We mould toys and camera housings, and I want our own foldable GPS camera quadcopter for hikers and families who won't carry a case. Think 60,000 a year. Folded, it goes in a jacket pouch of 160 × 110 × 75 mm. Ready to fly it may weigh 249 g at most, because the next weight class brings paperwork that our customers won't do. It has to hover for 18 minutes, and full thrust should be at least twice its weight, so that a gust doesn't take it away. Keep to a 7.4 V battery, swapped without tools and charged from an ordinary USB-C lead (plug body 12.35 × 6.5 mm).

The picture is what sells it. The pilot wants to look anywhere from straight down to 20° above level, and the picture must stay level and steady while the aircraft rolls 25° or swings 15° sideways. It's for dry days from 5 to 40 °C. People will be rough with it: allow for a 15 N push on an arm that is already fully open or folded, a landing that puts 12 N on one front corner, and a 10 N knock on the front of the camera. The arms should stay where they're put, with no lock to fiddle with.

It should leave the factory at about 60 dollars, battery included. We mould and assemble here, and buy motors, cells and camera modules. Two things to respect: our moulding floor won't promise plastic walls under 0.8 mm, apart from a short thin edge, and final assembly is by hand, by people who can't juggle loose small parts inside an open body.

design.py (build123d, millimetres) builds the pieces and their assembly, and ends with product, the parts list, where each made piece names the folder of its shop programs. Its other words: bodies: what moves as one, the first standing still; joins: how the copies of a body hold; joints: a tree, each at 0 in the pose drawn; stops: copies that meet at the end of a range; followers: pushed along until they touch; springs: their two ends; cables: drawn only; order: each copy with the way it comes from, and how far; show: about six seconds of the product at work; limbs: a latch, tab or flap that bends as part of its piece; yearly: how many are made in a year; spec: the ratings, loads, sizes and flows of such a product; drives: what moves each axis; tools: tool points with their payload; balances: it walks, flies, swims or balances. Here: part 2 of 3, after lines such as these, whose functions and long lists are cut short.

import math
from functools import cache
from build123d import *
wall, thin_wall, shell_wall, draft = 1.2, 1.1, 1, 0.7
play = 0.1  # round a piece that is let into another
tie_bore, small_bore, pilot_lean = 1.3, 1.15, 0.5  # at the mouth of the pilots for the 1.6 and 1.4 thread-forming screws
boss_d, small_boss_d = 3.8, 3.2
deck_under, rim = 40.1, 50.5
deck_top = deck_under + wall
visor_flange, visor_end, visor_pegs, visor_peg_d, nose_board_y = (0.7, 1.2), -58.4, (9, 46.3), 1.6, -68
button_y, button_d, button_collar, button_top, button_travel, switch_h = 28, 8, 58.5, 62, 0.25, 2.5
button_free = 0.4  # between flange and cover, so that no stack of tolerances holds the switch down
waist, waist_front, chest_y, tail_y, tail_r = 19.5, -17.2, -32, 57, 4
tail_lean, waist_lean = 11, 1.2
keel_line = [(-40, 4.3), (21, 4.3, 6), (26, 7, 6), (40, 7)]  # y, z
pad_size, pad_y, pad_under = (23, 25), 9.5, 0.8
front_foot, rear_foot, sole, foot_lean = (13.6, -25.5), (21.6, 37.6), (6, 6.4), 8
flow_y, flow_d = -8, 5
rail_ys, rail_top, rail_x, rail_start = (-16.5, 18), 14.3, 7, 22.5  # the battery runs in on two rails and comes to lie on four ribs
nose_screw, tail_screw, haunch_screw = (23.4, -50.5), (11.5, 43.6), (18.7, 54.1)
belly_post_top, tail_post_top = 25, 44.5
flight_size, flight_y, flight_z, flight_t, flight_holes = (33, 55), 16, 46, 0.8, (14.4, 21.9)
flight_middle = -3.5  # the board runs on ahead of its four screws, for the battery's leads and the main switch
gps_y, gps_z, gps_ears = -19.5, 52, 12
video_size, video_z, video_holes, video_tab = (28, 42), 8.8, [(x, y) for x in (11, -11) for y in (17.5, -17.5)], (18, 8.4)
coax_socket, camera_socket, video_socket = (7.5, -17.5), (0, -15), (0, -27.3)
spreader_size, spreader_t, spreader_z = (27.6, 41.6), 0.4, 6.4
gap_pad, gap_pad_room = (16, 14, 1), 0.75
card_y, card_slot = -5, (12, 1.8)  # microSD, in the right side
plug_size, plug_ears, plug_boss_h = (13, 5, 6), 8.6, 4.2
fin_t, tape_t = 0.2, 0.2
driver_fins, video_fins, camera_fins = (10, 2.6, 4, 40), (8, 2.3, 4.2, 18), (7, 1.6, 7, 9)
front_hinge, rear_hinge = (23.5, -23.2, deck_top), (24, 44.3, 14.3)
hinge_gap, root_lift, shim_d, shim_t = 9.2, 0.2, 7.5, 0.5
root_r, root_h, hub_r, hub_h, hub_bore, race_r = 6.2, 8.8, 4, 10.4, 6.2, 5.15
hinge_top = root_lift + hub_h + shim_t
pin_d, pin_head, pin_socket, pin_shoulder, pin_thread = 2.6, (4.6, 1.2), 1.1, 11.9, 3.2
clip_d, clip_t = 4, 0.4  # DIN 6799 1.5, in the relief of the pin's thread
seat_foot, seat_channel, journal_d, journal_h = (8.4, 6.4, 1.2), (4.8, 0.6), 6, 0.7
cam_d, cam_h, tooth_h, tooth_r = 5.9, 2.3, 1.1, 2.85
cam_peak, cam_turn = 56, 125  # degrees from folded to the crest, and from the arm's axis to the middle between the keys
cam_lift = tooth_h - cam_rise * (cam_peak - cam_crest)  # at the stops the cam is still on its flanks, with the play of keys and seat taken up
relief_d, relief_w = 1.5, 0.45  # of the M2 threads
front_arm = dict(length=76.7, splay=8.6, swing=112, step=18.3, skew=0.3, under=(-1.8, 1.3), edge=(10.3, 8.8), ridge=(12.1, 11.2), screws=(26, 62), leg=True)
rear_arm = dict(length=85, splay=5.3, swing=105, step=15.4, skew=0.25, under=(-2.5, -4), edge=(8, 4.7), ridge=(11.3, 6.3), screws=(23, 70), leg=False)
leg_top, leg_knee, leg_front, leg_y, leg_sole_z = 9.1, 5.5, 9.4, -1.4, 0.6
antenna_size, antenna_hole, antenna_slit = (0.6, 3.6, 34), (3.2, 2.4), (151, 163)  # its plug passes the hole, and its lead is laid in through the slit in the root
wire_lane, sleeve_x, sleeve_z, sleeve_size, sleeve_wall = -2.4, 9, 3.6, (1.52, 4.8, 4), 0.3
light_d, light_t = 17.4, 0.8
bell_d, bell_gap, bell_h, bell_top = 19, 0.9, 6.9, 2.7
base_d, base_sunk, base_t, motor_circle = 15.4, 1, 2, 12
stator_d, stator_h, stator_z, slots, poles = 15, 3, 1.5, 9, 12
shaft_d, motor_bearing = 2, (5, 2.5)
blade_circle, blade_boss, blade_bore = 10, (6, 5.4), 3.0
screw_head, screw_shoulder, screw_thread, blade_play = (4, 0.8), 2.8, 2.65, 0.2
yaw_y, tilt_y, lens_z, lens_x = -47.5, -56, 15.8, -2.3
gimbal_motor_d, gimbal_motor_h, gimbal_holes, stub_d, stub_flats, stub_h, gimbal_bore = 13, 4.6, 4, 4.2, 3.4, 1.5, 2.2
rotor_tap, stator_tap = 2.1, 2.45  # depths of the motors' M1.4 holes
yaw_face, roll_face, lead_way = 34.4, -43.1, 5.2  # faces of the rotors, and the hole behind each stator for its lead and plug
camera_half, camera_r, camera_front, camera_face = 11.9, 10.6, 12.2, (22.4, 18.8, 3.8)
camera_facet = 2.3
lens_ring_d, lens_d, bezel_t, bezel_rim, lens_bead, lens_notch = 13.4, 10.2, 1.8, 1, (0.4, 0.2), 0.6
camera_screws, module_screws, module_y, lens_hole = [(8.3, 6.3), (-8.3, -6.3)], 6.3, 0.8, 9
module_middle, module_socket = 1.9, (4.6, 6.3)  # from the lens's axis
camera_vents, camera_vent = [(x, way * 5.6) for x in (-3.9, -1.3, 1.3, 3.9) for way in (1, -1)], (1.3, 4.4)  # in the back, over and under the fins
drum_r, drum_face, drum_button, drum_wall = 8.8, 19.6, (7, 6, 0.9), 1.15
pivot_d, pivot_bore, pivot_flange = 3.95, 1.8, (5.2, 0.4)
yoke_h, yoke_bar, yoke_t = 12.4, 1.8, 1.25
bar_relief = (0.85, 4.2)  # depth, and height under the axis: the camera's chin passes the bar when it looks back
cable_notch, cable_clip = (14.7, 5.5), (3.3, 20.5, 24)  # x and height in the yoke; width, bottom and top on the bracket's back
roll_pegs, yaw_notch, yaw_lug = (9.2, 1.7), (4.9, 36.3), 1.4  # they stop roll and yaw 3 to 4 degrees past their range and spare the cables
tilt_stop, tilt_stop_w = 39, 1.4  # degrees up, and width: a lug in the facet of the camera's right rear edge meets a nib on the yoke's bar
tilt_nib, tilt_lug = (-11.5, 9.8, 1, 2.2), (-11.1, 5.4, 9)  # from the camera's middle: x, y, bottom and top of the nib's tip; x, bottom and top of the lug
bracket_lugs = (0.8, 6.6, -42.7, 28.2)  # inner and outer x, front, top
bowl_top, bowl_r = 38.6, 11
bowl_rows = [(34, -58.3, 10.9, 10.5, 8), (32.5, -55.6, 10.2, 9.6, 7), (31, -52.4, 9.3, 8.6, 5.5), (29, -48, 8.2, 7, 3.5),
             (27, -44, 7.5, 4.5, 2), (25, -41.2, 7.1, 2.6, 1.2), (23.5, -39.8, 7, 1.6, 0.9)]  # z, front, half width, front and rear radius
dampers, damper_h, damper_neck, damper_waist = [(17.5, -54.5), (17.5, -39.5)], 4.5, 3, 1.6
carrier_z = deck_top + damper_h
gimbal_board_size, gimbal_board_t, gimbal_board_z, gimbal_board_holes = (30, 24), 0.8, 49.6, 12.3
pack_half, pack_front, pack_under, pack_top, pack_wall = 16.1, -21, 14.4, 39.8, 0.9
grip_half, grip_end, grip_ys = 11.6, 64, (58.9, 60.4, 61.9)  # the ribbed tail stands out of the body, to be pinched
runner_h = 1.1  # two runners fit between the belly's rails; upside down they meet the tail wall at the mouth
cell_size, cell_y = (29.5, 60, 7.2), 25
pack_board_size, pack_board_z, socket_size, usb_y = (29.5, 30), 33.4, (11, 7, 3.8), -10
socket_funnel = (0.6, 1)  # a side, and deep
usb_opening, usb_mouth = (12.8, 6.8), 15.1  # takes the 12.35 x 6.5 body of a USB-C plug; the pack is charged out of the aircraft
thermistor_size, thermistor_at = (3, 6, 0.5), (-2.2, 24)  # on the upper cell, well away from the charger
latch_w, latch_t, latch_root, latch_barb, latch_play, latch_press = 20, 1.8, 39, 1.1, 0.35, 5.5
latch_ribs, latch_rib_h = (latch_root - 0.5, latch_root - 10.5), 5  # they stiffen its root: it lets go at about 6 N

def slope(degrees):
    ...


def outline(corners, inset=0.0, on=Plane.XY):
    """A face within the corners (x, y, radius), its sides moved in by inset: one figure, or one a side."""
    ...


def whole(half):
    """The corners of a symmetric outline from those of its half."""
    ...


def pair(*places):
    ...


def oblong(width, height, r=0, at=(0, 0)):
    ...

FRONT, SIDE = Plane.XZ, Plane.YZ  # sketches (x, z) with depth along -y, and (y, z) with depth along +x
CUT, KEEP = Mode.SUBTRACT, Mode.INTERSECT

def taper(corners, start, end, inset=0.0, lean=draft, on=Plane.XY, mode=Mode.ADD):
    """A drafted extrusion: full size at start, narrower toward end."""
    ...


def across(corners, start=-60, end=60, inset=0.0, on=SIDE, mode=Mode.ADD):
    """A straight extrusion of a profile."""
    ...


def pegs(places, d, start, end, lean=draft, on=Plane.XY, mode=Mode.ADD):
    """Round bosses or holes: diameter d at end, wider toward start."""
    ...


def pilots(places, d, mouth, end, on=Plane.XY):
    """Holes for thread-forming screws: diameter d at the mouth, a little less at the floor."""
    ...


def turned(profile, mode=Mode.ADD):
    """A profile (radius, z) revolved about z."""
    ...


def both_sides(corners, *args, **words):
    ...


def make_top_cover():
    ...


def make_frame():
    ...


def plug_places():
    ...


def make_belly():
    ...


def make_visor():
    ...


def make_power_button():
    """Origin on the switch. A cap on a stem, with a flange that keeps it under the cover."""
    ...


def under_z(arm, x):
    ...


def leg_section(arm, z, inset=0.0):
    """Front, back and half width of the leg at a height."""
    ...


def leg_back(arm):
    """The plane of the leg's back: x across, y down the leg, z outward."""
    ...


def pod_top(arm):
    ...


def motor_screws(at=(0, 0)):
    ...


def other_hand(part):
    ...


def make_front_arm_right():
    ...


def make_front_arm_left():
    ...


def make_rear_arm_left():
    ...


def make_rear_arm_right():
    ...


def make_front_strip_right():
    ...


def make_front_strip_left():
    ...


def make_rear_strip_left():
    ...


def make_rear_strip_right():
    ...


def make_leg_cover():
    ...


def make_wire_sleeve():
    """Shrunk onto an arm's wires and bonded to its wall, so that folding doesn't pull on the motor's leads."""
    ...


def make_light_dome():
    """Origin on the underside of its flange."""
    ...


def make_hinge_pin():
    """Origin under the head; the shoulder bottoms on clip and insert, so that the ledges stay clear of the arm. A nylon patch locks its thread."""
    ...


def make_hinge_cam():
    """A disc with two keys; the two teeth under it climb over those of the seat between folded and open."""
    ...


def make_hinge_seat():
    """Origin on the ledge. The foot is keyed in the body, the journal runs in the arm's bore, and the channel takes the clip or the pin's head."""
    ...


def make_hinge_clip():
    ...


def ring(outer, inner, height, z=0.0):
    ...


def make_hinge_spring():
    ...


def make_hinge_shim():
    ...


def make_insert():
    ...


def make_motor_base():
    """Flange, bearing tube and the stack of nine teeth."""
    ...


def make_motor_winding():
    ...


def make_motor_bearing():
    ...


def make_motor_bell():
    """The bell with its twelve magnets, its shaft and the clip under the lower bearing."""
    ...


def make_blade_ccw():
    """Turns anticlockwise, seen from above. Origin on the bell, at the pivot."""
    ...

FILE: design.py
@cache
def make_blade_cw():
    return other_hand(make_blade_ccw())


@cache
def make_blade_screw():
    """Origin on the bell, where the shoulder bottoms, so that the blade swings freely. A nylon patch locks its thread."""
    top = blade_boss[1]
    with BuildPart() as screw:
        turned([(0, -screw_thread), (0.78, -screw_thread), (1, 0.22 - screw_thread), (1, -relief_w), (relief_d / 2, -relief_w), (relief_d / 2, 0),
                (screw_shoulder / 2, 0), (screw_shoulder / 2, top - screw_head[1]), (screw_head[0] / 2, top - screw_head[1]), (screw_head[0] / 2, top, 0.3), (0, top)])
        with BuildSketch(Plane.XY.offset(top)):
            RegularPolygon(0.75, 6, major_radius=False)
        extrude(amount=-1.3, mode=CUT)
    return screw.part


# ---- Gimbal. Its three motors are bought units with a hollow shaft; z = 0 is the rotor's face, the stator lies toward +z.
def stub_outline(more=0.0):
    """The motor's shaft with its two flats."""
    with BuildSketch() as stub:
        Circle(stub_d / 2 + more)
        Rectangle(2 * stub_d, stub_flats + 2 * more, mode=KEEP)
    return stub.sketch


@cache
def make_gimbal_rotor():
    r = gimbal_motor_d / 2
    with BuildPart() as rotor:
        turned([(0, 0), (r - 0.3, 0), (r, 0.3), (r, 2.9), (r - 1.1, 2.9), (r - 1.1, rotor_tap), (1.6, rotor_tap), (1.6, gimbal_motor_h - 0.45), (2.1, gimbal_motor_h - 0.45), (2.1, gimbal_motor_h - 0.1), (0, gimbal_motor_h - 0.1)])
        extrude(stub_outline(), -stub_h)
        Cylinder(gimbal_bore / 2, 20, mode=CUT)
        pegs(pair((gimbal_holes, 0)), 1.4, 0, rotor_tap, lean=0, mode=CUT)
    return rotor.part


@cache
def make_gimbal_stator():
    r, h = gimbal_motor_d / 2, gimbal_motor_h
    with BuildPart() as stator:
        turned([(1.63, h - stator_tap), (r - 1.3, h - stator_tap), (r - 1.3, 3.1), (r, 3.1), (r, h - 0.3), (r - 0.3, h), (2.3, h), (2.3, h - 0.5), (1.63, h - 0.5)])
        pegs(pair((gimbal_holes, 0)), 1.4, h, h - stator_tap, lean=0, mode=CUT)
    return stator.part


@cache
def make_damper():
    """Origin on the deck. Silicone of 30 Shore A, with a button at each end and a tail to pull it through by.
    On four waists the 27 g gimbal rings at 50 Hz, well under the rotors' 137 Hz in hover."""
    neck = damper_neck / 2
    half = [(0, -wall - 2.7), (0.9, -wall - 2.7, 0.4), (1, -wall - 1.1), (2.05, -wall - 0.5), (2.05, -wall), (neck, -wall), (neck, 0), (2.4, 0), (2.4, 0.7), (damper_waist / 2, 1.1, 0.5)]
    with BuildPart() as damper:
        turned([*half, *[(x, damper_h - z, *r) for x, z, *r in half[::-1]]])
    return damper.part


def carrier_plan():
    (x0, y0), (x1, y1) = dampers
    return whole([(x0 + 3.4, y0 - 3.9, 3), (x0 + 3.4, y0 + 3.3, 2), (x0 - 2, yaw_y + 0.5, 1.5), (x1 + 3.4, y1 - 3.3, 2), (x1 + 3.4, y1 + 3.4, 3)])


@cache
def make_gimbal_carrier():
    floor = yaw_face + gimbal_motor_h
    axis, posts = [(0, yaw_y)], pair((gimbal_board_holes, yaw_y))
    with BuildPart() as carrier:
        across(carrier_plan(), carrier_z, carrier_z + wall, on=Plane.XY)
        pegs(axis, 17.6, carrier_z, floor, lean=4)
        pegs(posts, small_boss_d, carrier_z, gimbal_board_z)
        taper(oblong(yaw_lug, 1.6, at=(0, yaw_y + bowl_r - 0.7)), yaw_notch[1] + 0.5, carrier_z, lean=-0.5)  # the yaw stop, on a web
        taper(oblong(yaw_lug - 0.2, 1.6, at=(0, yaw_y + bowl_r - 1.9)), floor, carrier_z, lean=-0.5)
        pegs(axis, 15.4, carrier_z + wall, floor + wall, lean=4, mode=CUT)
        pilots(posts, small_bore, gimbal_board_z, carrier_z)
        pegs(pair(*dampers), damper_neck, carrier_z, carrier_z + wall, lean=0, mode=CUT)
        pegs(pair((gimbal_holes, yaw_y)), 1.5, floor, floor + wall, lean=0, mode=CUT)
        pegs(axis, lead_way, floor, floor + wall, lean=0, mode=CUT)
    return carrier.part


def bowl_section(z, front, half, front_r, rear_r, inset=0.0):
    back = yaw_y + bowl_r - (bowl_top - z) * slope(0.6)
    return outline(whole([(half, front, front_r), (half, back, rear_r)]), inset, Plane.XY.offset(z))


def bowl_room(more=0.0):
    back = yaw_y + bowl_r
    rows = [(bowl_top, yaw_y - bowl_r + wall, bowl_r - wall, 9.4, 6.9, wall), (34.6, -57, 9.6, 9.2, 6.7, wall + 0.1), (32.4, -52.4, 8, 7.2, 5.2, wall + 0.2), (28.8, -45.4, 6.2, 3.6, 3.4, wall + 0.3)]
    with BuildPart() as room:
        loft([outline(whole([(half, front, front_r), (half, back - rear, rear_r)]), -more, Plane.XY.offset(z - more * (z < 30))) for z, front, half, front_r, rear_r, rear in rows], ruled=True)
    return room.part


def bowl_notch(mode=Mode.ADD):
    """The carrier's lug swings in this notch."""
    half, floor = yaw_notch
    return across(whole([(half, floor, 0.3), (half + 0.1, bowl_top + 1)]), 35, 39.2, on=FRONT, mode=mode)


@cache
def make_yaw_bracket():
    """A bowl round the yaw motor that sweeps back and down to the plate of the roll motor."""
    z, front, half, front_r, rear_r = bowl_rows[0]
    seat, back = roll_face + gimbal_motor_h, yaw_y + bowl_r
    lip, studs = (bowl_top, yaw_y - bowl_r, bowl_r, front_r + 0.1, rear_r + 0.1), pair((gimbal_holes, yaw_y))
    with BuildPart() as bracket:
        loft([bowl_section(*row) for row in bowl_rows])
        loft([bowl_section(*lip), bowl_section(*bowl_rows[0])], ruled=True)
        with BuildPart():
            across(whole([(gimbal_motor_d / 2 + 0.1, lens_z - gimbal_motor_d / 2, 6.2), (gimbal_motor_d / 2 + 0.35, 24.2)]), 36, -seat, on=FRONT)
            taper(whole([(gimbal_motor_d / 2 + 0.4, -45), (gimbal_motor_d / 2 + 0.4, back - 0.18, bowl_rows[-1][4] + 0.1)]), 24.2, 5, lean=0.6, mode=KEEP)
        inner, outer, lug_front, lug_top = bracket_lugs
        both_sides([(inner, lug_front), (outer, lug_front, 0.3), (outer, seat - 0.2), (inner, seat - 0.2)], bowl_rows[-1][0], lug_top, lean=-0.5)
        width, bottom, top = cable_clip
        for at in pair((width / 2 + 0.5, (bottom + top) / 2)):  # the three cables are bonded between these ribs
            taper(oblong(1, top - bottom, 0.3, at), -back + 0.6, -back - 1.1, on=FRONT)
        with BuildPart(mode=CUT):
            add(bowl_room())
            pegs(studs, 4.6, 26, yaw_face, lean=1, mode=CUT)
        pegs(studs, 2.9, 26, yaw_face - wall, lean=1, mode=CUT)
        pegs(studs, 1.5, 30, yaw_face, lean=0, mode=CUT)
        pegs([(0, yaw_y)], stub_d + 2 * play, yaw_face, yaw_face - stub_h - 0.2, lean=0, mode=CUT)
        pegs(pair((gimbal_holes, lens_z)), 1.5, 40, 34, lean=0, on=FRONT, mode=CUT)
        pegs([(0, lens_z)], lead_way, 40, 34, lean=0, on=FRONT, mode=CUT)
        across(oblong(2 * gimbal_holes + 2.8, 2.8, 1.3, (0, lens_z)), 34, -seat - wall, on=FRONT, mode=CUT)  # sinks the roll motor's screws
        bowl_notch(mode=CUT)
    return bracket.part


yoke_inner, disc_r = camera_half + 0.2 + gimbal_motor_h, drum_r - drum_wall - play
yoke_outer = yoke_inner + yoke_t
pivot_reach = yoke_outer - camera_half + 0.9


def yoke_side_holes(side, mode=Mode.ADD):
    """Left: the tilt motor's screws. Right: the pivot."""
    if side > 0:
        return pegs([(tilt_y, lens_z + way * gimbal_holes) for way in (1, -1)], 1.5, yoke_inner - 0.5, yoke_inner + 2, lean=0, on=SIDE, mode=mode)
    return pegs([(tilt_y, lens_z)], 4, 0.5 - yoke_inner, -yoke_inner - 2, lean=0, on=SIDE, mode=mode)


@cache
def make_yoke():
    """A channel bent to a U; each arm ends in a disc that a drum cap covers."""
    bar, outer, start = roll_face - yoke_bar, yoke_outer, tilt_y + 6
    plan = whole([(outer - 0.1, tilt_y - 10), (outer, tilt_y), (outer - 0.13, roll_face, 4)])
    with BuildPart() as yoke:
        across([(tilt_y, lens_z - yoke_h / 2), (roll_face, lens_z - yoke_h / 2 + 0.2, 0.8), (roll_face, lens_z + yoke_h / 2 - 0.2, 0.8), (tilt_y, lens_z + yoke_h / 2)])
        pegs([(tilt_y, lens_z)], 2 * disc_r, -30, 30, lean=0, on=SIDE)
        across(plan, 0, 30, on=Plane.XY, mode=KEEP)
        with BuildPart(mode=CUT):
            across(whole([(yoke_inner + 0.13, tilt_y - 10), (yoke_inner - 0.07, bar, 2.6)]), 0, 30, on=Plane.XY)
            for way, edge in ((1, cable_notch[0] + 0.8), (-1, camera_half + 0.8)):  # flanges along the arms
                both_sides(oblong(5, wall + 0.6, at=(edge + 2.5, lens_z + way * (yoke_h / 2 - 0.45))), -bar, -start, on=FRONT, mode=CUT)
        x, z = cable_notch
        both_sides(oblong(1.4, 3, 0.6, (x, lens_z + z + 0.8)), -roll_face, -bar + 3, lean=0.5, on=FRONT, mode=CUT)
        depth, under = bar_relief
        across([(bar - 0.1, lens_z), (bar + depth, lens_z - under), (roll_face + 1, lens_z - under - 0.05), (roll_face + 1, 0), (bar - 0.1, 0)], -camera_half - 0.4, camera_half + 0.4, mode=CUT)
        x, tip, low, high = tilt_nib
        ramp = (bar - tilt_y - tip) / slope(tilt_stop)  # the camera's lug lies flat on it
        loft([outline(oblong(tilt_stop_w, top - low, at=(x, lens_z + (low + top) / 2)), inset, FRONT.offset(-y))
              for y, top, inset in ((bar, high + ramp, -0.03), (tilt_y + tip, high, 0))], ruled=True)
        pegs(pair((roll_pegs[0], lens_z)), roll_pegs[1], -roll_face, -roll_face - gimbal_motor_h - wall, lean=1, on=FRONT)
        extrude(FRONT.offset(-roll_face) * stub_outline(play / 2).moved(Pos(0, lens_z)), yoke_bar, dir=(0, -1, 0), mode=CUT)
        pegs(pair((gimbal_holes, lens_z)), 1.5, -roll_face, -bar, lean=0, on=FRONT, mode=CUT)
        pegs(pair((gimbal_holes, lens_z)), 2.7, -roll_face + shell_wall, -bar, lean=0, on=FRONT, mode=CUT)
        for side in (1, -1):
            yoke_side_holes(side, mode=CUT)
    return yoke.part


def cap_notch(mode=Mode.ADD):
    return taper(oblong(8, yoke_h + 0.4, at=(drum_r - 0.3, 0)), camera_half, yoke_outer, mode=mode)


@cache
def make_drum_cap():
    """z along the tilt axis, from the camera's middle; the notch toward +x takes the yoke's arm."""
    base, top, high = drum_button
    lip, disc, bore, roof = camera_half + 0.4, yoke_outer, drum_r - drum_wall, drum_face - drum_wall
    with BuildPart() as cap:
        turned([(bore + 0.03, lip), (drum_r + 0.03, lip), (drum_r - 0.04, drum_face - 1.2), (drum_r - 1.2, drum_face), (base / 2, drum_face), (top / 2, drum_face + high, 0.3), (0, drum_face + high),
                (0, roof + high), (top / 2 - 0.6, roof + high), (base / 2 - 0.5, roof), (bore - 0.8, roof), (bore - 0.8, disc), (bore - 0.04, disc)])
        cap_notch(mode=CUT)
    return cap.part


@cache
def make_tilt_pivot():
    """Bored through to save weight. Origin under the flange."""
    (flange_d, flange_t), r, end = pivot_flange, pivot_d / 2, pivot_reach + 3
    with BuildPart() as pivot:
        turned([(pivot_bore / 2, -flange_t), (flange_d / 2, -flange_t), (flange_d / 2, 0), (r, 0), (r, pivot_reach - 0.2), (1.8, pivot_reach),
                (1.5, pivot_reach), (1.5, end - 0.2), (1.3, end), (pivot_bore / 2, end)])  # the 683 bearing's bore is 3
    return pivot.part


@cache
def make_tilt_bearing_outer():
    return ring(7, 4.7, 3)


@cache
def make_tilt_bearing_inner():
    return ring(4.3, 3, 3)


# ---- Camera, about the middle of its tilt axis; it looks along -y. The shells meet on that axis.
@cache
def camera_seats():
    """Half seats in each shell: the motor's shaft on the left, the 683 bearing on the right."""
    with BuildPart() as seats:
        extrude(SIDE.offset(camera_half - 2) * stub_outline(0.03), 3)
        for d, start, end in ((5.8, -camera_half - 1, -camera_half + 5), (7, -camera_half + 0.9, -camera_half + 3.9)):
            pegs([(0, 0)], d, start, end, lean=0, on=SIDE)
    return seats.part


def faceted(width, height, facet, r):
    """An oblong with a blended facet at each corner."""
    x, z = width / 2, height / 2
    return whole([(x - facet, -z, r), (x, facet - z, r), (x, z - facet, r), (x - facet, z, r)])


def cable_window(mode=Mode.ADD):
    """The camera's cable is laid in here, before the shells are closed."""
    return taper(oblong(4, 2.4, 0.3, (0.3 - camera_half, 5.6)), 0.5, -4.3, on=FRONT, mode=mode)


@cache
def camera_front_form(inset=0.0):
    width, height, r = camera_face
    rows = [(0, 2 * camera_half, 2 * camera_r, camera_facet, 1.3), (4, 2 * camera_half - 0.12, 2 * camera_r - 0.2, camera_facet + 0.1, 1.3),
            (camera_front - 1.2, width + 0.7, height + 0.7, camera_facet + 0.2, r - 0.4), (camera_front, width, height, camera_facet, r - 0.1)]
    with BuildPart() as form:
        loft([outline(faceted(*sizes), inset, FRONT.offset(y)) for y, *sizes in (rows[:2] + [(camera_front - bezel_t - thin_wall, *rows[2][1:])] if inset else rows)], ruled=True)
    return form.part


@cache
def camera_back_form(inset=0.0):
    with BuildPart() as form:
        pegs([(0, 0)], 2 * (camera_r - inset), -20, 20, lean=0, on=SIDE.rotated((180, 0, 0)))
        taper(oblong(2 * camera_half + 0.3, 40), 12.3, -12, inset, on=FRONT, mode=KEEP)
        across(oblong(40, 40), 0, 20, on=FRONT, mode=CUT)
        r, x = camera_r - inset, camera_half - inset
        facet = camera_facet - 0.6 * inset
        revolve(outline(whole([(x + 1, 0), (x + 1, r - facet - 1), (x - facet - 1, r + 1)]), on=Plane.XY), Axis.X, mode=KEEP)
    return form.part


def bearing_nest(depth):
    """A cradle for the bearing, of three ribs."""
    taper(oblong(4.4, 1.4, at=(-camera_half + 2.5, 0)), depth, 0, lean=0.5, on=FRONT)
    for way in (1, -1):
        taper(oblong(4.4, 1.7, at=(-camera_half + 2.5, way * 3.8)), depth, 0, lean=0.5, on=FRONT)


def corner_posts(r, depth):
    """The posts for the two screws fill their corners."""
    for x, z in camera_screws:
        taper(oblong(10, 10, r - 0.6, (x + math.copysign(5 - r, x), z + math.copysign(5 - r, z))), depth, 0, lean=0.5, on=FRONT)


@cache
def make_camera_front():
    width, height, r = camera_face
    floor = camera_front - bezel_t
    with BuildPart() as inside:
        corner_posts(2.1, floor)
        pegs([(lens_x, way * module_screws) for way in (1, -1)], small_boss_d, floor, module_y + 0.8, on=FRONT)
        bearing_nest(floor)
        add(camera_front_form(), mode=KEEP)
    with BuildPart() as shell:
        add(camera_front_form())
        add(camera_front_form(thin_wall), mode=CUT)
        add(inside.part)
        taper(oblong(width, height, r), camera_front, floor, bezel_rim, lean=2, on=FRONT, mode=CUT)
        pegs([(lens_x, 0)], lens_hole, floor, floor - 1.5, lean=0, on=FRONT, mode=CUT)
        pilots(camera_screws, small_bore, 0, 5, FRONT)
        pilots([(lens_x, way * module_screws) for way in (1, -1)], small_bore, module_y + 0.8, module_y + 5, FRONT)
        add(camera_seats(), mode=CUT)
    return shell.part


@cache
def make_camera_back():
    with BuildPart() as inside:
        corner_posts(2.6, -camera_r)
        bearing_nest(-camera_r)
        add(camera_back_form(thin_wall / 2), mode=KEEP)
    (x, low, high), (_, tip, _, tip_top) = tilt_lug, tilt_nib
    lug_end = Vector(tip, tip_top).rotate(Axis.Z, tilt_stop).X
    with BuildPart() as shell:
        add(camera_back_form())
        taper(oblong(tilt_stop_w, high - low, 0.3, (x, (low + high) / 2)), 0, -lug_end, on=FRONT)
        add(camera_back_form(thin_wall), mode=CUT)
        add(inside.part)
        pegs(camera_screws, 2.9, -camera_r, -wall, on=FRONT, mode=CUT)
        pegs(camera_screws, 1.6, -wall, 0, lean=0, on=FRONT, mode=CUT)
        for at in camera_vents:
            taper(oblong(*camera_vent, 0.5, at), -camera_r, -2, on=FRONT, mode=CUT)
        cable_window(mode=CUT)
        add(camera_seats(), mode=CUT)
    return shell.part


@cache
def make_bezel():
    """The face plate with the funnel round the lens; the origin lies on the lens's axis, on the floor of the shell's recess."""
    top = bezel_t - 0.3
    with BuildPart() as bezel:
        taper(oblong(*camera_face, (-lens_x, 0)), top, 0, bezel_rim + play, lean=2)
        (wide, high), r = lens_bead, lens_ring_d / 2
        turned([(0, top), (r + wide, top), (r + wide - 0.1, top + high), (0, top + high)])
        turned([(0, 0), (lens_d / 2 + 0.45, 0), (lens_d / 2 + 0.45, 0.5), (lens_d / 2, 0.5), (lens_d / 2, 0.8), (r, top + high), (0, top + high)], mode=CUT)
        taper(oblong(lens_notch, 0.9, 0.2, (0, 0.8 - r)), 0.9, top + high, lean=-3, mode=CUT)
    return bezel.part


@cache
def make_lens_window():
    with BuildPart() as glass:
        Cylinder(lens_d / 2 + 0.4, 0.5, align=(Align.CENTER, Align.CENTER, Align.MIN))
    return glass.part


@cache
def make_camera_module():
    """Sensor board with gyro, holder and M8 lens; z = 0 is the board's front."""
    with BuildPart() as module:
        across(oblong(11.6, 15.8, 1, (module_middle, 0)), -0.8, 0, on=Plane.XY)
        across(oblong(8.2, 8.2, 1), 0, 3.6, on=Plane.XY)
        turned([(0, 3.6), (3.9, 3.6), (3.9, 7.4), (4.2, 7.4), (4.2, 8.6), (3.2, 8.6), (2.6, 8), (2, 8), (1.2, 8.4, 2), (0, 8.5)])
        across(oblong(5, 2.4, at=module_socket), -2.6, -0.8, on=Plane.XY)
        pegs([(0, way * module_screws) for way in (1, -1)], 1.6, -0.8, 0, lean=0, mode=CUT)
    return module.part


# ---- Battery. It slides in from the tail; a latch in its lid catches behind the frame's tail wall.
pack_seam = pack_top - pack_wall
pack_plan = whole([(pack_half, pack_front, 2.2), (pack_half, tail_y, 2.2), (grip_half, tail_y, 0.6), (grip_half, grip_end, 2)])
pack_board_y = pack_front + pack_wall + 0.15 + pack_board_size[1] / 2
pack_pad_size = (26, 12, pack_board_z - pack_under - pack_wall - 2 * cell_size[2])
pack_board_top = pack_board_z + 1
latch_y = tail_y - 0.2 - wall - (deck_under + latch_barb - 38) * slope(tail_lean) - latch_play
latch_end = grip_end - pack_wall - 0.6
charge_lamp = (0.8, -0.4)  # on the board


def pack_notches():
    """Openings in the case's rim: blade socket and USB-C socket."""
    with BuildPart() as notches:
        across(whole([(socket_size[0] / 2 + play, pack_board_top - 0.1), (socket_size[0] / 2 + 2 * play, pack_top)]), -pack_front - 2, -pack_front + 1, on=FRONT)
        across([(usb_y + y, z) for y, z in whole([(usb_opening[0] / 2, pack_board_top + 1.65 - usb_opening[1] / 2), (usb_opening[0] / 2 + play, pack_top)])], usb_mouth - 0.5, pack_half + 1)
    return notches.part


@cache
def make_pack_case():
    outer = rail_x - 0.8
    with BuildPart() as case:
        taper(pack_plan, pack_seam, pack_under, lean=0.5)
        fillet(case.edges().group_by(Axis.Z)[0], 1.2)
        both_sides([(outer, pack_front + 3.5), (outer, tail_y), (outer - 1, tail_y), (outer - 1, pack_front + 1.5), (outer - 0.6, pack_front + 1.5)], pack_under, pack_under - runner_h)
        for y in grip_ys:
            both_sides(oblong(1.2, 0.9, 0.4, (grip_half - 0.1, y)), pack_seam, pack_under + 2.5, lean=0.5)
            taper(oblong(2 * outer, 0.9, 0.4, (0, y)), pack_under, pack_under - 0.5, lean=10)
        with BuildPart(mode=CUT) as room:
            taper(pack_plan, pack_seam, pack_under + pack_wall, pack_wall, lean=0.5)
            fillet(room.edges().group_by(Axis.Z)[0], 0.3)
        for y in (-18, -7.4):  # ribs that carry the board
            both_sides(oblong(1.9, 1.2, at=(pack_half - 1.5, y)), pack_under + pack_wall - 0.1, pack_board_z, lean=0.5)
        add(pack_notches(), mode=CUT)
    return case.part

@cache
def make_pack_lid():
    socket_back, board_back = pack_front + socket_size[1] + 0.05, pack_board_y + pack_board_size[1] / 2 + play
    under, barb, key = pack_top - latch_t, deck_under + latch_barb, pack_top + 1.2
    with BuildPart() as lid:
        across(whole([*pack_plan[:2]]), pack_seam, pack_top, on=Plane.XY)
        chamfer(lid.edges().group_by(Axis.Z)[-1], 0.4)
        both_sides(oblong(pack_wall, 40, at=(pack_half - pack_wall - 0.55, 32)), pack_seam, pack_seam - 1.2, lean=2)  # lips that locate it; the cells have room to swell
        both_sides(oblong(1, 6, at=(13.4, board_back - 3)), pack_seam, pack_board_top + play, lean=0.5)  # hold the board down
        both_sides(oblong(1, 3.5, at=(13.4, board_back + 1.7)), pack_seam, pack_board_z, lean=0.5)  # stops behind the board
        both_sides(oblong(1, 5, at=(3.2, socket_back + 2.5)), pack_seam, pack_board_top + 1.5, lean=0.5)  # take the plug's push from the socket, and clear the MOSFETs
        for y in latch_ribs:
            taper(oblong(2 * (pack_half - pack_wall) - 0.4, shell_wall, at=(0, y)), pack_seam, pack_seam - latch_rib_h, lean=0.5)
        for side in (1, -1):
            across(oblong(1, 30, 0.45, (side * (latch_w + 1) / 2, latch_root + 15)), pack_seam, pack_top, on=Plane.XY, mode=CUT)
        across([(latch_root - 12, pack_seam), (latch_root - 10, under), (latch_end, under), (latch_end, key, 0.3), (tail_y + 1.2, key, 0.3), (tail_y + 0.6, pack_top), (latch_y, pack_top),
                (latch_y, barb), (latch_y - 0.5, barb), (latch_y - 3.5, pack_top), (latch_root - 12, pack_top)], -latch_w / 2, latch_w / 2)
        for y in grip_ys:
            taper(oblong(latch_w - 2, 0.8, 0.3, (0, y)), key, key + 0.4, lean=10)
        across(oblong(4, usb_opening[0] + 2 * play, 0.5, (usb_mouth + 2, usb_y)), pack_seam, pack_top, on=Plane.XY, mode=CUT)
        pegs([(charge_lamp[0], pack_board_y + charge_lamp[1])], 1.5, pack_seam, pack_top, lean=0, mode=CUT)
    return lid.part


def slab(size, at=(0, 0), z=0.0, r=0.5):
    across(oblong(*size[:2], r, at), z, z + size[2], on=Plane.XY)


@cache
def make_cell():
    with BuildPart() as cell:
        slab(cell_size, r=0)
        fillet(cell.edges().filter_by(Axis.Y), 1.5)
    return cell.part


@cache
def make_pack_pad():
    with BuildPart() as pad:
        slab(pack_pad_size, r=3)
    return pad.part


@cache
def make_thermistor():
    with BuildPart() as film:
        slab(thermistor_size)
    return film.part


blade_xs = [-3.75, -1.25, 1.25, 3.75]


@cache
def make_pack_socket():
    """Four-way blade socket with a funnel at each slot; origin under the middle of its mouth."""
    (more, deep), z = socket_funnel, socket_size[2] / 2
    with BuildPart() as socket:
        slab(socket_size, (0, socket_size[1] / 2), r=0.3)
        for x in blade_xs:
            across(oblong(0.7, 2.8, at=(x, z)), -5, 0, on=FRONT, mode=CUT)
            loft([outline(oblong(0.7 + 2 * more, 2.8 + more, at=(x, z)), on=FRONT), outline(oblong(0.7, 2.8, at=(x, z)), on=FRONT.offset(-deep))], mode=CUT)
    return socket.part


@cache
def make_battery_plug():
    """Four pointed blades in a block with two ears; origin on top, at its face."""
    width, deep, high = plug_size
    with BuildPart() as plug:
        across(oblong(width - 1, deep, 0.5, (0, -deep / 2)), -high, 0, on=Plane.XY)
        across(oblong(2 * plug_ears + 4, deep, 1.5, (0, -deep / 2)), -wall, 0, on=Plane.XY)
        pegs(pair((plug_ears, -deep / 2)), 1.8, -wall, 0, lean=0, mode=CUT)
        for x in blade_xs:
            at = (x, pack_board_top + socket_size[2] / 2 - deck_under)
            loft([outline(oblong(*size, at=at), on=FRONT.offset(-y)) for y, size in ((0, (0.6, 2.4)), (3.8, (0.6, 2.4)), (4.6, (0.2, 1.6)))], ruled=True)
        for side in (1, -1):
            slab((2.4, 0.6, 2), (side * 2.2, -deep / 2), r=0)
    return plug.part


# ---- Boards and modules
def board(size, t, holes=(), d=1.8, r=1.5, middle=0):
    with BuildPart() as pcb:
        slab((*size, t), (0, middle), r=r)
        if holes:
            pegs(holes, d, 0, t, lean=0, mode=CUT)
    return pcb.part


flight_board_holes = pair(*[(flight_holes[0], way * flight_holes[1]) for way in (1, -1)])
nose_board_size = (25, 9)
# Wire pads and sockets, on each board's own axes. The flight board has a row of pads for each arm: three phases, two for the light.
arm_pad_x, arm_pad_ys, battery_pad = 15, (15.5, 13.4, 11.3, 9.2, 7.4), (2.2, -28.6)
lead_sockets = {"gps": (11.2, -3), "nose": (11.5, 3), "gimbal": (-11.5, -3), "video": (-11.5, 3)}
gimbal_sockets = {"tilt": (9.3, 9.4), "gyro": (0, 9.4), "roll": (-9.3, 9.4), "yaw": (5, 5), "flight board": (-5.6, 4.6)}
lead_socket_h, fine_socket_h = 2.9, 1.75  # JST SH and JST SUR
pod_pad, nose_pads, cell_pad, balance_pad, thermistor_pad = (-6, 1.1), (2, -3.1), (11.6, -12.4), (-8, -12.4), (1, 13.4)


@cache
def make_flight_board():
    return board(flight_size, flight_t, flight_board_holes, middle=flight_middle)


@cache
def make_gimbal_board():
    return board(gimbal_board_size, gimbal_board_t, pair((gimbal_board_holes, 0)), 1.6)


@cache
def make_pack_board():
    return board(pack_board_size, 1)


@cache
def make_nose_light():
    return board(nose_board_size, light_t, pair((visor_pegs[0], 0)), visor_peg_d + play, 1)


@cache
def make_pod_light():
    with BuildPart() as pcb:
        Cylinder(light_d / 2, light_t, align=(Align.CENTER, Align.CENTER, Align.MIN))
    return pcb.part


@cache
def make_switch():
    """Tactile switch 3 x 4, 2.5 high."""
    with BuildPart() as switch:
        slab((3.9, 2.9, 1.8), r=0.2)
        pegs([(0, 0)], 1.8, 1.8, 1 - button_travel, lean=0, mode=CUT)
    return switch.part


@cache
def make_switch_plunger():
    with BuildPart() as plunger:
        pegs([(0, 0)], 1.7, 1, switch_h, lean=0)
    return plunger.part


@cache
def make_gps_module():
    with BuildPart() as gps:
        add(board((2 * gps_ears + 5, 5), 0.8, pair((gps_ears, 0))))  # two narrow ears, to save weight
        slab((14, 17.5, 0.8), (0, 2.25))  # runs on behind the patch, for the wires' pads
        slab((12, 12, 4), z=0.8, r=1)  # ceramic patch
        slab((12, 12, 2), z=-2)  # shield over the receiver
        pegs([(0, 1.5)], 1.6, 4.8, 5.2, lean=0)
    return gps.part


@cache
def make_video_board():
    """What grows hot faces down, away from the battery; the sockets face up and lie open."""
    with BuildPart() as video:
        add(board(video_size, 1, video_holes, 1.6))
        slab((*video_tab, 1), (0, 0.1 - (video_size[1] + video_tab[1]) / 2))
        shield = video_z - spreader_z - spreader_t - gap_pad_room
        slab((17, 15, shield), (0, pad_y + 0.5), -shield)  # shield over processor and radio
        slab((6, 15, 1), (3.3 + wall - waist + 0.3, card_y))  # a tab takes the microSD socket out to the wall
        slab((13, 13.6, 1.4), (6.9 + wall - waist + 0.3, card_y), -1.4)
        across(oblong(11.2, 0.9, at=(card_y, -0.6)), -waist, -8, mode=CUT)
        pegs(pair(coax_socket), 2, 1, 2.2, lean=0)  # MHF4
        slab((10, 2.6, 1.4), camera_socket, 1, r=0.2)  # 24-way, for the camera's cable
        slab((6, 2.9, lead_socket_h), video_socket, 1, r=0.2)  # JST SH
        slab((6, 6, 1.6), (0, flow_y), -1.6)  # downward flow camera
        pegs([(0, flow_y)], flow_d - 0.5, -1.6, keel_line[0][1] + 0.3 - video_z, lean=0)
    return video.part


@cache
def make_thermal_pad():
    with BuildPart() as pad:
        slab(gap_pad, r=1)
    return pad.part


spreader_holes = [(video_holes, small_boss_d + 0.2), ([(0, flow_y)], flow_d + 0.5)]


@cache
def make_heat_spreader():
    """It lies on the shoulders of the belly's posts, and the gap pad presses it down."""
    with BuildPart() as plate:
        slab((*spreader_size, spreader_t), r=2.5)
        for places, d in spreader_holes:
            pegs(places, d, 0, spreader_t, lean=0, mode=CUT)
    return plate.part


def folded_fins(count, pitch, height, length):
    """Strip folded to and fro; the origin lies in the middle of its underside."""
    first = -(count - 1) * pitch / 2
    with BuildPart() as fins:
        with BuildSketch(FRONT):
            with Locations(*[(first + k * pitch, height / 2) for k in range(count)]):
                Rectangle(fin_t, height)
            with Locations(*[(first + (k + 0.5) * pitch, fin_t / 2 if k % 2 else height - fin_t / 2) for k in range(count - 1)]):
                Rectangle(pitch, fin_t)
        extrude(amount=length / 2, both=True)
    return fins.part


@cache
def make_driver_fins():
    return folded_fins(*driver_fins)


@cache
def make_video_fins():
    return folded_fins(*video_fins)


@cache
def make_camera_fins():
    return folded_fins(*camera_fins)


@cache
def make_thermal_tape():
    count, pitch, height, length = driver_fins
    with BuildPart() as tape:
        slab(((count - 1) * pitch + fin_t, length, tape_t), r=0)
    return tape.part


@cache
def make_antenna():
    with BuildPart() as strip:
        slab(antenna_size, r=0)
    return strip.part


# ---- Screws; the origin is under the head, the shank points to -z
@cache
def make_screw(d, length, head, high, point):
    with BuildPart() as screw:
        turned([(0, -length), (d / 2 - min(point, 0.4 * d), -length), (d / 2, point - length), (d / 2, 0), (head / 2, 0), (head / 2, high * 0.58), (head * 0.35, high), (0, high)])
        with BuildSketch(Plane.XY.offset(high)):
            Rectangle(0.5 * head, 0.13 * head)
            Rectangle(0.13 * head, 0.5 * head)
        extrude(amount=-0.55 * high, mode=CUT)
    return screw.part


def tapping(d, length):
    return make_screw(d, length, round(1.9 * d, 1), round(0.83 * d, 2), 0.8 * d)


# ---- Where the pieces stand
class Arm:
    """One of the four arms: its place, the way it unfolds, its rotor's hand, and how bell and blades lie when parked."""

    def __init__(self, number, name, sizes, hinge, side, bell, blades):
        self.number, self.name, self.sizes, self.side, self.blades = number, name, sizes, side, blades
        self.front = sizes is front_arm
        self.hand = -side if self.front else side  # +1: unfolds anticlockwise, and its rotor turns that way
        self.hinge = Vector(side * hinge[0], *hinge[1:])
        heading = (90 - sizes["splay"]) * (1 if self.front else -1)
        self.place = Pos(self.hinge + (0, 0, root_lift)) * Rot(0, 0, heading if side > 0 else 180 - heading)
        self.motor = self.place * Pos(sizes["length"], 0, pod_top(sizes))
        self.bell = Pos(self.motor.position) * Rot(0, 0, bell)
        self.pivots = [(self.bell * Pos(way * blade_circle / 2, 0, bell_gap + bell_h)).position for way in (1, -1)]
        self.dome = self.place * Pos(sizes["length"], 0, sizes["under"][1] + thin_wall)
        self.light = self.dome * Pos(0, 0, 1 + light_t) * Rot(180, 0, 0)
        self.pin = Pos(self.hinge + (0, 0, hinge_top)) * Rot(180, 0, 0) if self.front else Pos(self.hinge - (0, 0, seat_channel[1]))
        self.cam = self.place * Pos(0, 0, journal_h + cam_lift - root_lift) * Rot(0, 0, self.hand * cam_turn)
        self.seat = self.place * Pos(0, 0, -root_lift) * Rot(0, 0, self.hand * (cam_turn + cam_peak))
        self.clip = self.seat * Pos(0, 0, -seat_foot[2] if self.front else pin_shoulder - seat_channel[1]) * Rot(0, 0, 90)
        self.insert = self.pin * Pos(0, 0, pin_shoulder + clip_t) * Rot(180, 0, 0)

    def at(self, x, y, z):
        return (self.place * Pos(x, self.hand * y, z)).position

    def blade_places(self):
        return [Pos(at) * Rot(0, 0, turn) for at, turn in zip(self.pivots, self.blades)]

    def leg_cover(self):
        back = leg_back(self.sizes)
        return self.place * Location(Plane(Vector(back.origin.X, self.hand * leg_y, back.origin.Z), back.x_dir, back.z_dir))

    def antenna(self):
        top, low = (Vector(leg_section(self.sizes, z)[0] + wall + antenna_size[0] / 2, self.hand * leg_y, z) for z in (-1, -21))
        return self.place * Location(Plane(top, x_dir=Vector(0, 1, 0).cross(low - top), z_dir=low - top))


arms = [Arm(1, "front left", front_arm, front_hinge, 1, 5, (259.3, 263.5)), Arm(2, "front right", front_arm, front_hinge, -1, 8, (278, 282.5)),
        Arm(3, "rear left", rear_arm, rear_hinge, 1, -5, (85, 81)), Arm(4, "rear right", rear_arm, rear_hinge, -1, 30, (96, 95))]
X, Y, Z = Vector(1, 0, 0), Vector(0, 1, 0), Vector(0, 0, 1)


def facing(at, way, x_dir=None):
    return Location(Plane(at, x_dir=x_dir or (Y if abs(way.X) > 0.5 else X), z_dir=way))


def screws(places, z, way=Z):
    return [facing((x, y, z), way) for x, y, *_ in places]


camera_at = Pos(0, tilt_y, lens_z)
gimbal_motors = [facing((0, yaw_y, yaw_face), Z), facing((0, roll_face, lens_z), Y), facing((camera_half + 0.2, tilt_y, lens_z), X)]
bezel_at = facing((lens_x, tilt_y - camera_front + bezel_t, lens_z), -Y)
switch_z = flight_z + flight_t
body_screws = [*screws(pair(nose_screw), deck_under, -Z), *screws(pair(tail_screw), tail_post_top - wall, -Z), *screws(pair(front_foot), belly_post_top - wall, -Z),
               *screws([(x, y + flight_y) for x, y in flight_board_holes], switch_z), *screws(pair((gps_ears, gps_y)), gps_z + 0.8), *screws(plug_places(), deck_under - wall, -Z),
               *screws(pair(haunch_screw), rear_hinge[2] - wall, -Z)]
small_screws = [*[facing(a.at(x, 1, under_z(a.sizes, x) + 1.3), -Z) for a in arms for x in a.sizes["screws"]], *screws(pair((gimbal_board_holes, yaw_y)), gimbal_board_z + gimbal_board_t),
                *[facing((x, tilt_y + wall, lens_z + z), Y) for x, z in camera_screws], *[facing((lens_x, tilt_y - module_y, lens_z + way * module_screws), Y) for way in (1, -1)],
                *screws(video_holes, video_z + 1)]
rotor_screws = [*screws(pair((gimbal_holes, yaw_y)), yaw_face - wall, -Z), *[facing((x, roll_face - shell_wall, z), -Y) for x, z in pair((gimbal_holes, lens_z))]]
stator_screws = [*screws(pair((gimbal_holes, yaw_y)), yaw_face + gimbal_motor_h + wall), *[facing((x, roll_face + gimbal_motor_h + wall, z), Y) for x, z in pair((gimbal_holes, lens_z))],
                 *[facing((yoke_outer, tilt_y, lens_z + way * gimbal_holes), X) for way in (1, -1)]]
cell_z = pack_under + pack_wall
cell_top = cell_z + 2 * cell_size[2]

if __name__ == "__main__":
    assembly = Compound(children=[
        Pos(0, 0, 0) * make_frame(),  # Frame-1
        Pos(0, 0, 0) * make_top_cover(),  # Top cover-1
        Pos(0, 0, 0) * make_belly(),  # Belly-1
        Pos(0, 0, 0) * make_visor(),  # Visor-1
        Pos(0, button_y, switch_z + switch_h) * make_power_button(),  # Power button-1
        arms[0].place * make_front_arm_left(),  # Front arm left-1
        arms[1].place * make_front_arm_right(),  # Front arm right-1
        arms[2].place * make_rear_arm_left(),  # Rear arm left-1
        arms[3].place * make_rear_arm_right(),  # Rear arm right-1
        arms[0].place * make_front_strip_left(),  # Front strip left-1
        arms[1].place * make_front_strip_right(),  # Front strip right-1
        arms[2].place * make_rear_strip_left(),  # Rear strip left-1
        arms[3].place * make_rear_strip_right(),  # Rear strip right-1
        *[a.leg_cover() * make_leg_cover() for a in arms[:2]],  # Leg cover
        *[a.antenna() * make_antenna() for a in arms[:2]],  # Antenna
        *[a.place * Pos(sleeve_x, a.hand * wire_lane, sleeve_z) * make_wire_sleeve() for a in arms],  # Wire sleeve
        *[a.dome * make_light_dome() for a in arms[:2]],  # Green dome
        *[a.dome * make_light_dome() for a in arms[2:]],  # Blue dome
        *[a.light * make_pod_light() for a in arms[:2]],  # Green light board
        *[a.light * make_pod_light() for a in arms[2:]],  # Blue light board
        *[a.pin * make_hinge_pin() for a in arms],  # Hinge pin
        *[a.cam * make_hinge_cam() for a in arms],  # Hinge cam
        *[a.cam * Pos(0, 0, cam_h) * make_hinge_spring() for a in arms],  # Hinge spring
        *[a.seat * make_hinge_seat() for a in arms],  # Hinge seat
        *[a.place * Pos(0, 0, hub_h) * make_hinge_shim() for a in arms],  # Hinge shim
        *[a.clip * make_hinge_clip() for a in arms],  # Hinge clip
        *[a.insert * make_insert() for a in arms],  # Hinge insert
        *[a.motor * make_motor_base() for a in arms],  # Motor stator
        *[a.motor * make_motor_winding() for a in arms],  # Motor winding
        *[a.motor * Pos(0, 0, z) * make_motor_bearing() for a in arms for z in (-base_sunk, stator_z + stator_h + 0.4 - motor_bearing[1])],  # Motor bearing
        *[a.bell * make_motor_bell() for a in arms],  # Motor bell
        *[a.motor * at * make_screw(1.6, 3, 3.2, 1.3, 0.2) for a in arms for at in screws(motor_screws(), -base_sunk - wall, -Z)],  # Motor screw
        *[at * make_blade_cw() for a in arms if a.hand < 0 for at in a.blade_places()],  # Blade CW
        *[at * make_blade_ccw() for a in arms if a.hand > 0 for at in a.blade_places()],  # Blade CCW
        *[Pos(at) * make_blade_screw() for a in arms for at in a.pivots],  # Blade screw
        *[Pos(x, y, deck_top) * make_damper() for x, y in pair(*dampers)],  # Damper
        Pos(0, 0, 0) * make_gimbal_carrier(),  # Gimbal carrier-1
        Pos(0, 0, 0) * make_yaw_bracket(),  # Yaw bracket-1
        Pos(0, 0, 0) * make_yoke(),  # Yoke-1
        *[at * Rot(0, 0, turn) * make_gimbal_stator() for at, turn in zip(gimbal_motors, (0, 0, 90))],  # Gimbal stator
        *[at * make_gimbal_rotor() for at in gimbal_motors],  # Gimbal rotor
        *[camera_at * facing((0, 0, 0), way) * make_drum_cap() for way in (X, -X)],  # Drum cap
        camera_at * facing((-yoke_outer, 0, 0), X) * make_tilt_pivot(),  # Tilt pivot-1
        camera_at * facing((0.9 - camera_half, 0, 0), X) * make_tilt_bearing_outer(),  # Tilt bearing outer-1
        camera_at * facing((0.9 - camera_half, 0, 0), X) * make_tilt_bearing_inner(),  # Tilt bearing inner-1
        camera_at * make_camera_front(),  # Camera front-1
        camera_at * make_camera_back(),  # Camera back-1
        bezel_at * make_bezel(),  # Bezel-1
        bezel_at * make_lens_window(),  # Lens window-1
        camera_at * facing((lens_x, -module_y - 0.8, 0), -Y) * make_camera_module(),  # Camera module-1
        camera_at * facing((lens_x + module_middle, camera_fins[2] - module_y, 0), -Y) * make_camera_fins(),  # Camera fins-1
        Pos(0, yaw_y, gimbal_board_z) * make_gimbal_board(),  # Gimbal board-1
        Pos(0, flight_y, flight_z) * make_flight_board(),  # Flight board-1
        Pos(0, flight_y, flight_z - tape_t) * make_thermal_tape(),  # Thermal tape-1
        Pos(0, flight_y, flight_z - tape_t - driver_fins[2]) * make_driver_fins(),  # Driver fins-1
        Pos(0, button_y, switch_z) * make_switch(),  # Power switch-1
        Pos(0, button_y, switch_z) * make_switch_plunger(),  # Switch plunger-1
        Pos(0, gps_y, gps_z) * make_gps_module(),  # GPS module-1
        facing((0, nose_board_y + light_t, visor_pegs[1]), -Y) * make_nose_light(),  # Nose light board-1
        Pos(0, 0, video_z) * make_video_board(),  # Video module-1
        Pos(0, pad_y + 0.5, spreader_z + spreader_t + gap_pad_room - gap_pad[2]) * make_thermal_pad(),  # Thermal pad-1
        Pos(0, 0, spreader_z) * make_heat_spreader(),  # Heat spreader-1
        Pos(0, pad_y, spreader_z - video_fins[2]) * make_video_fins(),  # Video fins-1
        Pos(0, pack_front - play, deck_under) * make_battery_plug(),  # Battery plug-1
        Pos(0, 0, 0) * make_pack_case(),  # Battery case-1
        Pos(0, 0, 0) * make_pack_lid(),  # Battery lid-1
        *[Pos(0, cell_y, cell_z + k * cell_size[2]) * make_cell() for k in range(2)],  # Cell
        Pos(0, pack_board_y + 6, cell_top) * make_pack_pad(),  # Battery pad-1
        Pos(*thermistor_at, cell_top) * make_thermistor(),  # Cell thermistor-1
        Pos(0, pack_board_y, pack_board_z) * make_pack_board(),  # Battery board-1
        Pos(0, pack_front, pack_board_top) * make_pack_socket(),  # Battery socket-1
        *[at * tapping(1.6, 6) for at in body_screws],  # Body screw
        *[at * tapping(1.4, 4) for at in small_screws],  # Small screw
        *[at * make_screw(1.4, 3, 2.5, 0.5, 0.15) for at in rotor_screws + stator_screws],  # Gimbal screw
    ])


# ---- The product
SILVER, BLACK = "#b9bbbe plastic", "#1b1b1d plastic"
MOTOR = "brushless outrunner motor 1503 2700 KV 7.4 V 4 A"
SWITCH = "tactile switch 3 x 4 x 2.5 12 V 50 mA"
GIMBAL_MOTOR = "brushless gimbal motor 1103 hollow shaft with bearings and Hall angle sensor 7.4 V 0.3 A"


def made(folder, material, finish, **more):
    return {"folder": folder, "material": material, "finish": finish, **more}


def bought(name, material, finish, grams, **more):
    return {"bought": name, "material": material, "finish": finish, "grams": grams, **more}


def thread(d, pitch, places, start, end, male=False):
    return [{"male": male, "d": d, "pitch": pitch, "from": [x, y, start], "to": [x, y, end]} for x, y in places]


def copies(piece, *numbers):
    return [f"{piece}-{n}" for n in numbers]


def put(names, way=None, travel=20, **more):
    return {"put": names if isinstance(names, list) else [names], **({"from": list(way), "travel": travel} if way else {}), **more}


def hinge(name, on, moves, at, axis, **more):
    return {"name": name, "type": "hinge", "on": on, "moves": moves, "at": list(at), "axis": list(axis), **more}


pieces = {
    "Frame": made("frame", "PC-ABS", SILVER), "Top cover": made("top_cover", "ASA", "#c9cbce plastic"), "Belly": made("belly", "PC-ABS", SILVER),
    "Visor": made("visor", "PC", "#129bff plastic"), "Power button": made("power_button", "ASA", SILVER),
    **{f"{end} {kind} {side}": made(f"{end}_{kind}_{side}".lower(), "PC-ABS", SILVER) for end in ("Front", "Rear") for kind in ("arm", "strip") for side in ("left", "right")},
    "Leg cover": made("leg_cover", "PC-ABS", SILVER),
    "Green dome": made("light_dome", "PC", "#19f07d plastic"), "Blue dome": made("light_dome", "PC", "#1490ff plastic"),
    "Green light board": made("green_light_board", "FR4", "white"), "Blue light board": made("blue_light_board", "FR4", "white"),
    "Nose light board": made("nose_light_board", "FR4", "white"), "Flight board": made("flight_board", "FR4", "black"),
    "Gimbal board": made("gimbal_board", "FR4", "black"), "Battery board": made("battery_board", "FR4", "green"),
    "Hinge pin": made("hinge_pin", "cold-heading steel C10C", "nickel", threads=thread(2, 0.4, [(0, 0)], pin_shoulder, pin_shoulder + pin_thread, True)),
    "Hinge cam": made("hinge_cam", "acetal (POM)", "white plastic"), "Hinge seat": made("hinge_seat", "acetal (POM)", "white plastic"),
    "Hinge spring": made("hinge_spring", "spring steel", "steel"), "Hinge clip": {"bought": "DIN6799 1.5"},
    "Hinge shim": bought("shim washer 7.5 x 2.7 x 0.5", "stainless steel 304", "steel", 0.15), "Hinge insert": {"bought": "INSERT M2x3"},
    "Blade CW": made("blade_cw", "PA6-GF30", "#2b2c2f plastic"), "Blade CCW": made("blade_ccw", "PA6-GF30", "#2b2c2f plastic"),
    "Blade screw": made("blade_screw", "cold-heading steel C10C", "nickel", threads=thread(2, 0.4, [(0, 0)], 0, -screw_thread, True)),
    "Damper": made("damper", "silicone", "black rubber"), "Gimbal carrier": made("gimbal_carrier", "PA6-GF30", BLACK),
    "Yaw bracket": made("yaw_bracket", "PA6-GF30", BLACK), "Yoke": made("yoke", "PC-ABS", BLACK), "Drum cap": made("drum_cap", "PC-ABS", BLACK),
    "Tilt pivot": made("tilt_pivot", "aluminium 6061-T6", "aluminium"),
    "Camera front": made("camera_front", "PC-ABS", BLACK), "Camera back": made("camera_back", "PC-ABS", BLACK), "Bezel": made("bezel", "PC", "#2e2f32 plastic"),
    "Heat spreader": made("heat_spreader", "aluminium 5052-H32", "aluminium"),
    **{f"{name} fins": made(f"{name}_fins".lower(), "aluminium 1050-H14", "aluminium") for name in ("Driver", "Video", "Camera")},
    "Battery case": made("battery_case", "PC-ABS V0", SILVER), "Battery lid": made("battery_lid", "PC-ABS V0", SILVER),
    "Battery pad": made("battery_pad", "foam", "black foam"),
    "Motor stator": bought(MOTOR, "steel", "blackened steel", 3.0, threads=thread(1.6, 0.35, motor_screws(), -base_sunk, base_t - base_sunk)),
    "Motor winding": bought(MOTOR, "copper", "copper", 1.4), "Motor bearing": bought(MOTOR, "steel", "steel", 0.2),
    "Motor bell": bought(MOTOR, "aluminium", "aluminium", 4.0, threads=thread(2, 0.4, pair((blade_circle / 2, 0)), bell_gap + bell_h, bell_gap + bell_h - bell_top)),
    "Gimbal stator": bought(GIMBAL_MOTOR, "aluminium", "#222224 paint", 1.7, threads=thread(1.4, 0.3, pair((gimbal_holes, 0)), gimbal_motor_h, gimbal_motor_h - stator_tap)),
    "Gimbal rotor": bought(GIMBAL_MOTOR, "aluminium", "#222224 paint", 1.3, threads=thread(1.4, 0.3, pair((gimbal_holes, 0)), 0, rotor_tap)),
    "Tilt bearing outer": {"bought": "BEARING 683"}, "Tilt bearing inner": {"bought": "BEARING 683"},
    "Lens window": bought("coated glass window 11 x 0.5", "glass", "clear", 0.1),
    "Camera module": bought("4K camera module with M8 120 degree lens and gyro 3.3 V 0.6 W", "plastic", "#25304a plastic", 2.2),
    "GPS module": bought("GPS module with 12 x 12 x 4 ceramic patch 3.3 V 0.15 W", "ceramic", "#c9a27a plastic", 3),
    "Video module": bought("video, Wi-Fi and 2.4 GHz radio module with flow camera and microSD slot 7.4 V 2 W", "FR4", "#20303a plastic", 7),
    "Antenna": bought("strip antenna 2.4 and 5.8 GHz with 0.81 coaxial lead and MHF4 plug", "FR4", "black plastic", 0.3),
    "Thermal pad": bought("thermal gap pad 16 x 14 x 1", "silicone", "#6fa8dc rubber", 0.5),
    "Thermal tape": bought("insulating thermal adhesive tape 23.6 x 40 x 0.2", "acrylic", "white plastic", 0.3),
    "Cell thermistor": bought("film NTC thermistor 100k B4100 with leads", "polyimide", "#c98a2b plastic", 0.03),
    "Power switch": bought(SWITCH, "plastic", "black plastic", 0.04), "Switch plunger": bought(SWITCH, "plastic", "white plastic", 0.01),
    "Wire sleeve": bought("heat-shrink cable sleeve 4.8 x 4, adhesive lined", "polyolefin", "black rubber", 0.02),
    "Battery plug": bought("blade battery plug 4-way 2.5 pitch 20 A", "nylon", "black plastic", 0.9),
    "Battery socket": bought("blade battery socket 4-way 2.5 pitch 20 A", "nylon", "black plastic", 0.6),
    "Cell": bought("lithium polymer pouch cell 723060 3.7 V 1450 mAh 12 C", "aluminium", "aluminium", 26),
    # Every screw that runs in metal has a nylon locking patch, since liquid threadlocker cracks PC-ABS; the patch is not drawn
    "Motor screw": {"bought": "ISO7045 M1.6x3"}, "Body screw": {"bought": "TAPPING 1.6x6"}, "Small screw": {"bought": "TAPPING 1.4x4"},
    "Gimbal screw": bought("JIS B1111 precision pan screw M1.4x3", "steel", "blackened steel", 0.05, threads=thread(1.4, 0.3, [(0, 0)], 0, -3, True)),
}

bodies = {
    "frame": ["Frame-1"], "button": ["Power button-1"], "plunger": ["Switch plunger-1"],
    "battery": ["Battery case-1", "Battery lid-1", "Cell-1", "Cell-2", "Cell thermistor-1", "Battery pad-1", "Battery board-1", "Battery socket-1"],
    "yaw bracket": ["Yaw bracket-1", "Gimbal rotor-1", "Gimbal stator-2", *copies("Gimbal screw", 1, 2, 7, 8)],
    "yoke": ["Yoke-1", "Gimbal rotor-2", "Gimbal stator-3", "Drum cap-1", "Drum cap-2", "Tilt pivot-1", "Tilt bearing inner-1", *copies("Gimbal screw", 3, 4, 9, 10)],
    "camera": ["Camera front-1", "Camera back-1", "Gimbal rotor-3", "Tilt bearing outer-1", "Bezel-1", "Lens window-1", "Camera module-1", "Camera fins-1", *copies("Small screw", 11, 12, 13, 14)],
}
# Cells, thermistor, battery pad and thermal pad stick by adhesive tape or their own tack ("glue"), the fins by thermal adhesive. The dampers are buttoned in ("snap").
# The battery's lid is welded by ultrasound, and its energy director is not drawn
joins = [["Visor-1", "Frame-1", "glue"], ["Thermal pad-1", "Video module-1", "glue"], ["Nose light board-1", "Visor-1", "glue"], ["Power switch-1", "Flight board-1", "solder"],
         ["Drum cap-1", "Yoke-1", "glue"], ["Drum cap-2", "Yoke-1", "glue"], ["Tilt pivot-1", "Yoke-1", "glue"],
         ["Bezel-1", "Camera front-1", "glue"], ["Lens window-1", "Bezel-1", "glue"], ["Gimbal rotor-3", "Camera front-1", "glue"],
         ["Battery lid-1", "Battery case-1", "weld"], ["Cell-1", "Battery case-1", "glue"], ["Cell-2", "Cell-1", "glue"],
         ["Battery pad-1", "Cell-2", "glue"], ["Battery board-1", "Battery pad-1", "glue"], ["Battery socket-1", "Battery board-1", "solder"], ["Cell thermistor-1", "Cell-2", "glue"],
         ["Thermal tape-1", "Flight board-1", "glue"], ["Driver fins-1", "Thermal tape-1", "glue"], ["Video fins-1", "Heat spreader-1", "glue"], ["Camera fins-1", "Camera module-1", "glue"],
         *[[f"Damper-{n}", part, "snap"] for n in range(1, 5) for part in ("Frame-1", "Gimbal carrier-1")]]
joints = [hinge("yaw", "frame", "yaw bracket", (0, yaw_y, yaw_face), Z, range=[-20, 20]),
          hinge("roll", "yaw bracket", "yoke", (0, roll_face, lens_z), Y, range=[-30, 30]),
          hinge("tilt", "yoke", "camera", (0, tilt_y, lens_z), X, range=[-35, 105]),
          {"name": "battery", "type": "slide", "on": "frame", "moves": "battery", "at": [0, tail_y, 27], "axis": list(Y), "range": [0, 85], "comes_out": True, "after": {"latch": latch_press}},
          *[{"name": name, "type": "slide", "on": "frame", "moves": name, "at": [0, button_y, switch_z + switch_h], "axis": list(-Z), "range": [up, button_travel]} for name, up in (("button", -button_free), ("plunger", 0))]]
# The gimbal's motors drive their axes directly: 3 mN m, 5 at the peak; its unbalance asks 0.2, the loops of its cables 0.3. On the ground the controller keeps roll within 20 degrees.
# A rotor lifts 0.61 N in hover, at 8,250 rpm and 5.5 mN m; at the drivers' limit of 4 A it lifts 1.5 N, at 12,900 rpm and 14 mN m: 2.4 times the weight in all.
# "speed" is what the motor reaches under a light load.
drives = [{"joint": name, "by": [f"Gimbal stator-{n}", f"Gimbal rotor-{n}"], "rated": 0.003, "peak": 0.005, "speed": 100} for n, name in enumerate(("yaw", "roll", "tilt"), 1)]
stops = [{"joint": "battery", "at": 0, "between": ["Battery socket-1", "Battery plug-1"]}, {"joint": "button", "at": -button_free, "between": ["Power button-1", "Top cover-1"]},
         {"joint": "plunger", "at": button_travel, "between": ["Switch plunger-1", "Power switch-1"]}]
followers = [{"joint": "plunger", "between": ["Switch plunger-1", "Power button-1"], "toward": -1}]  # the switch's own dome pushes both back
springs, arm_groups, blade_steps, unfold, throw_out, spin = [], [], [], {}, {}, {}
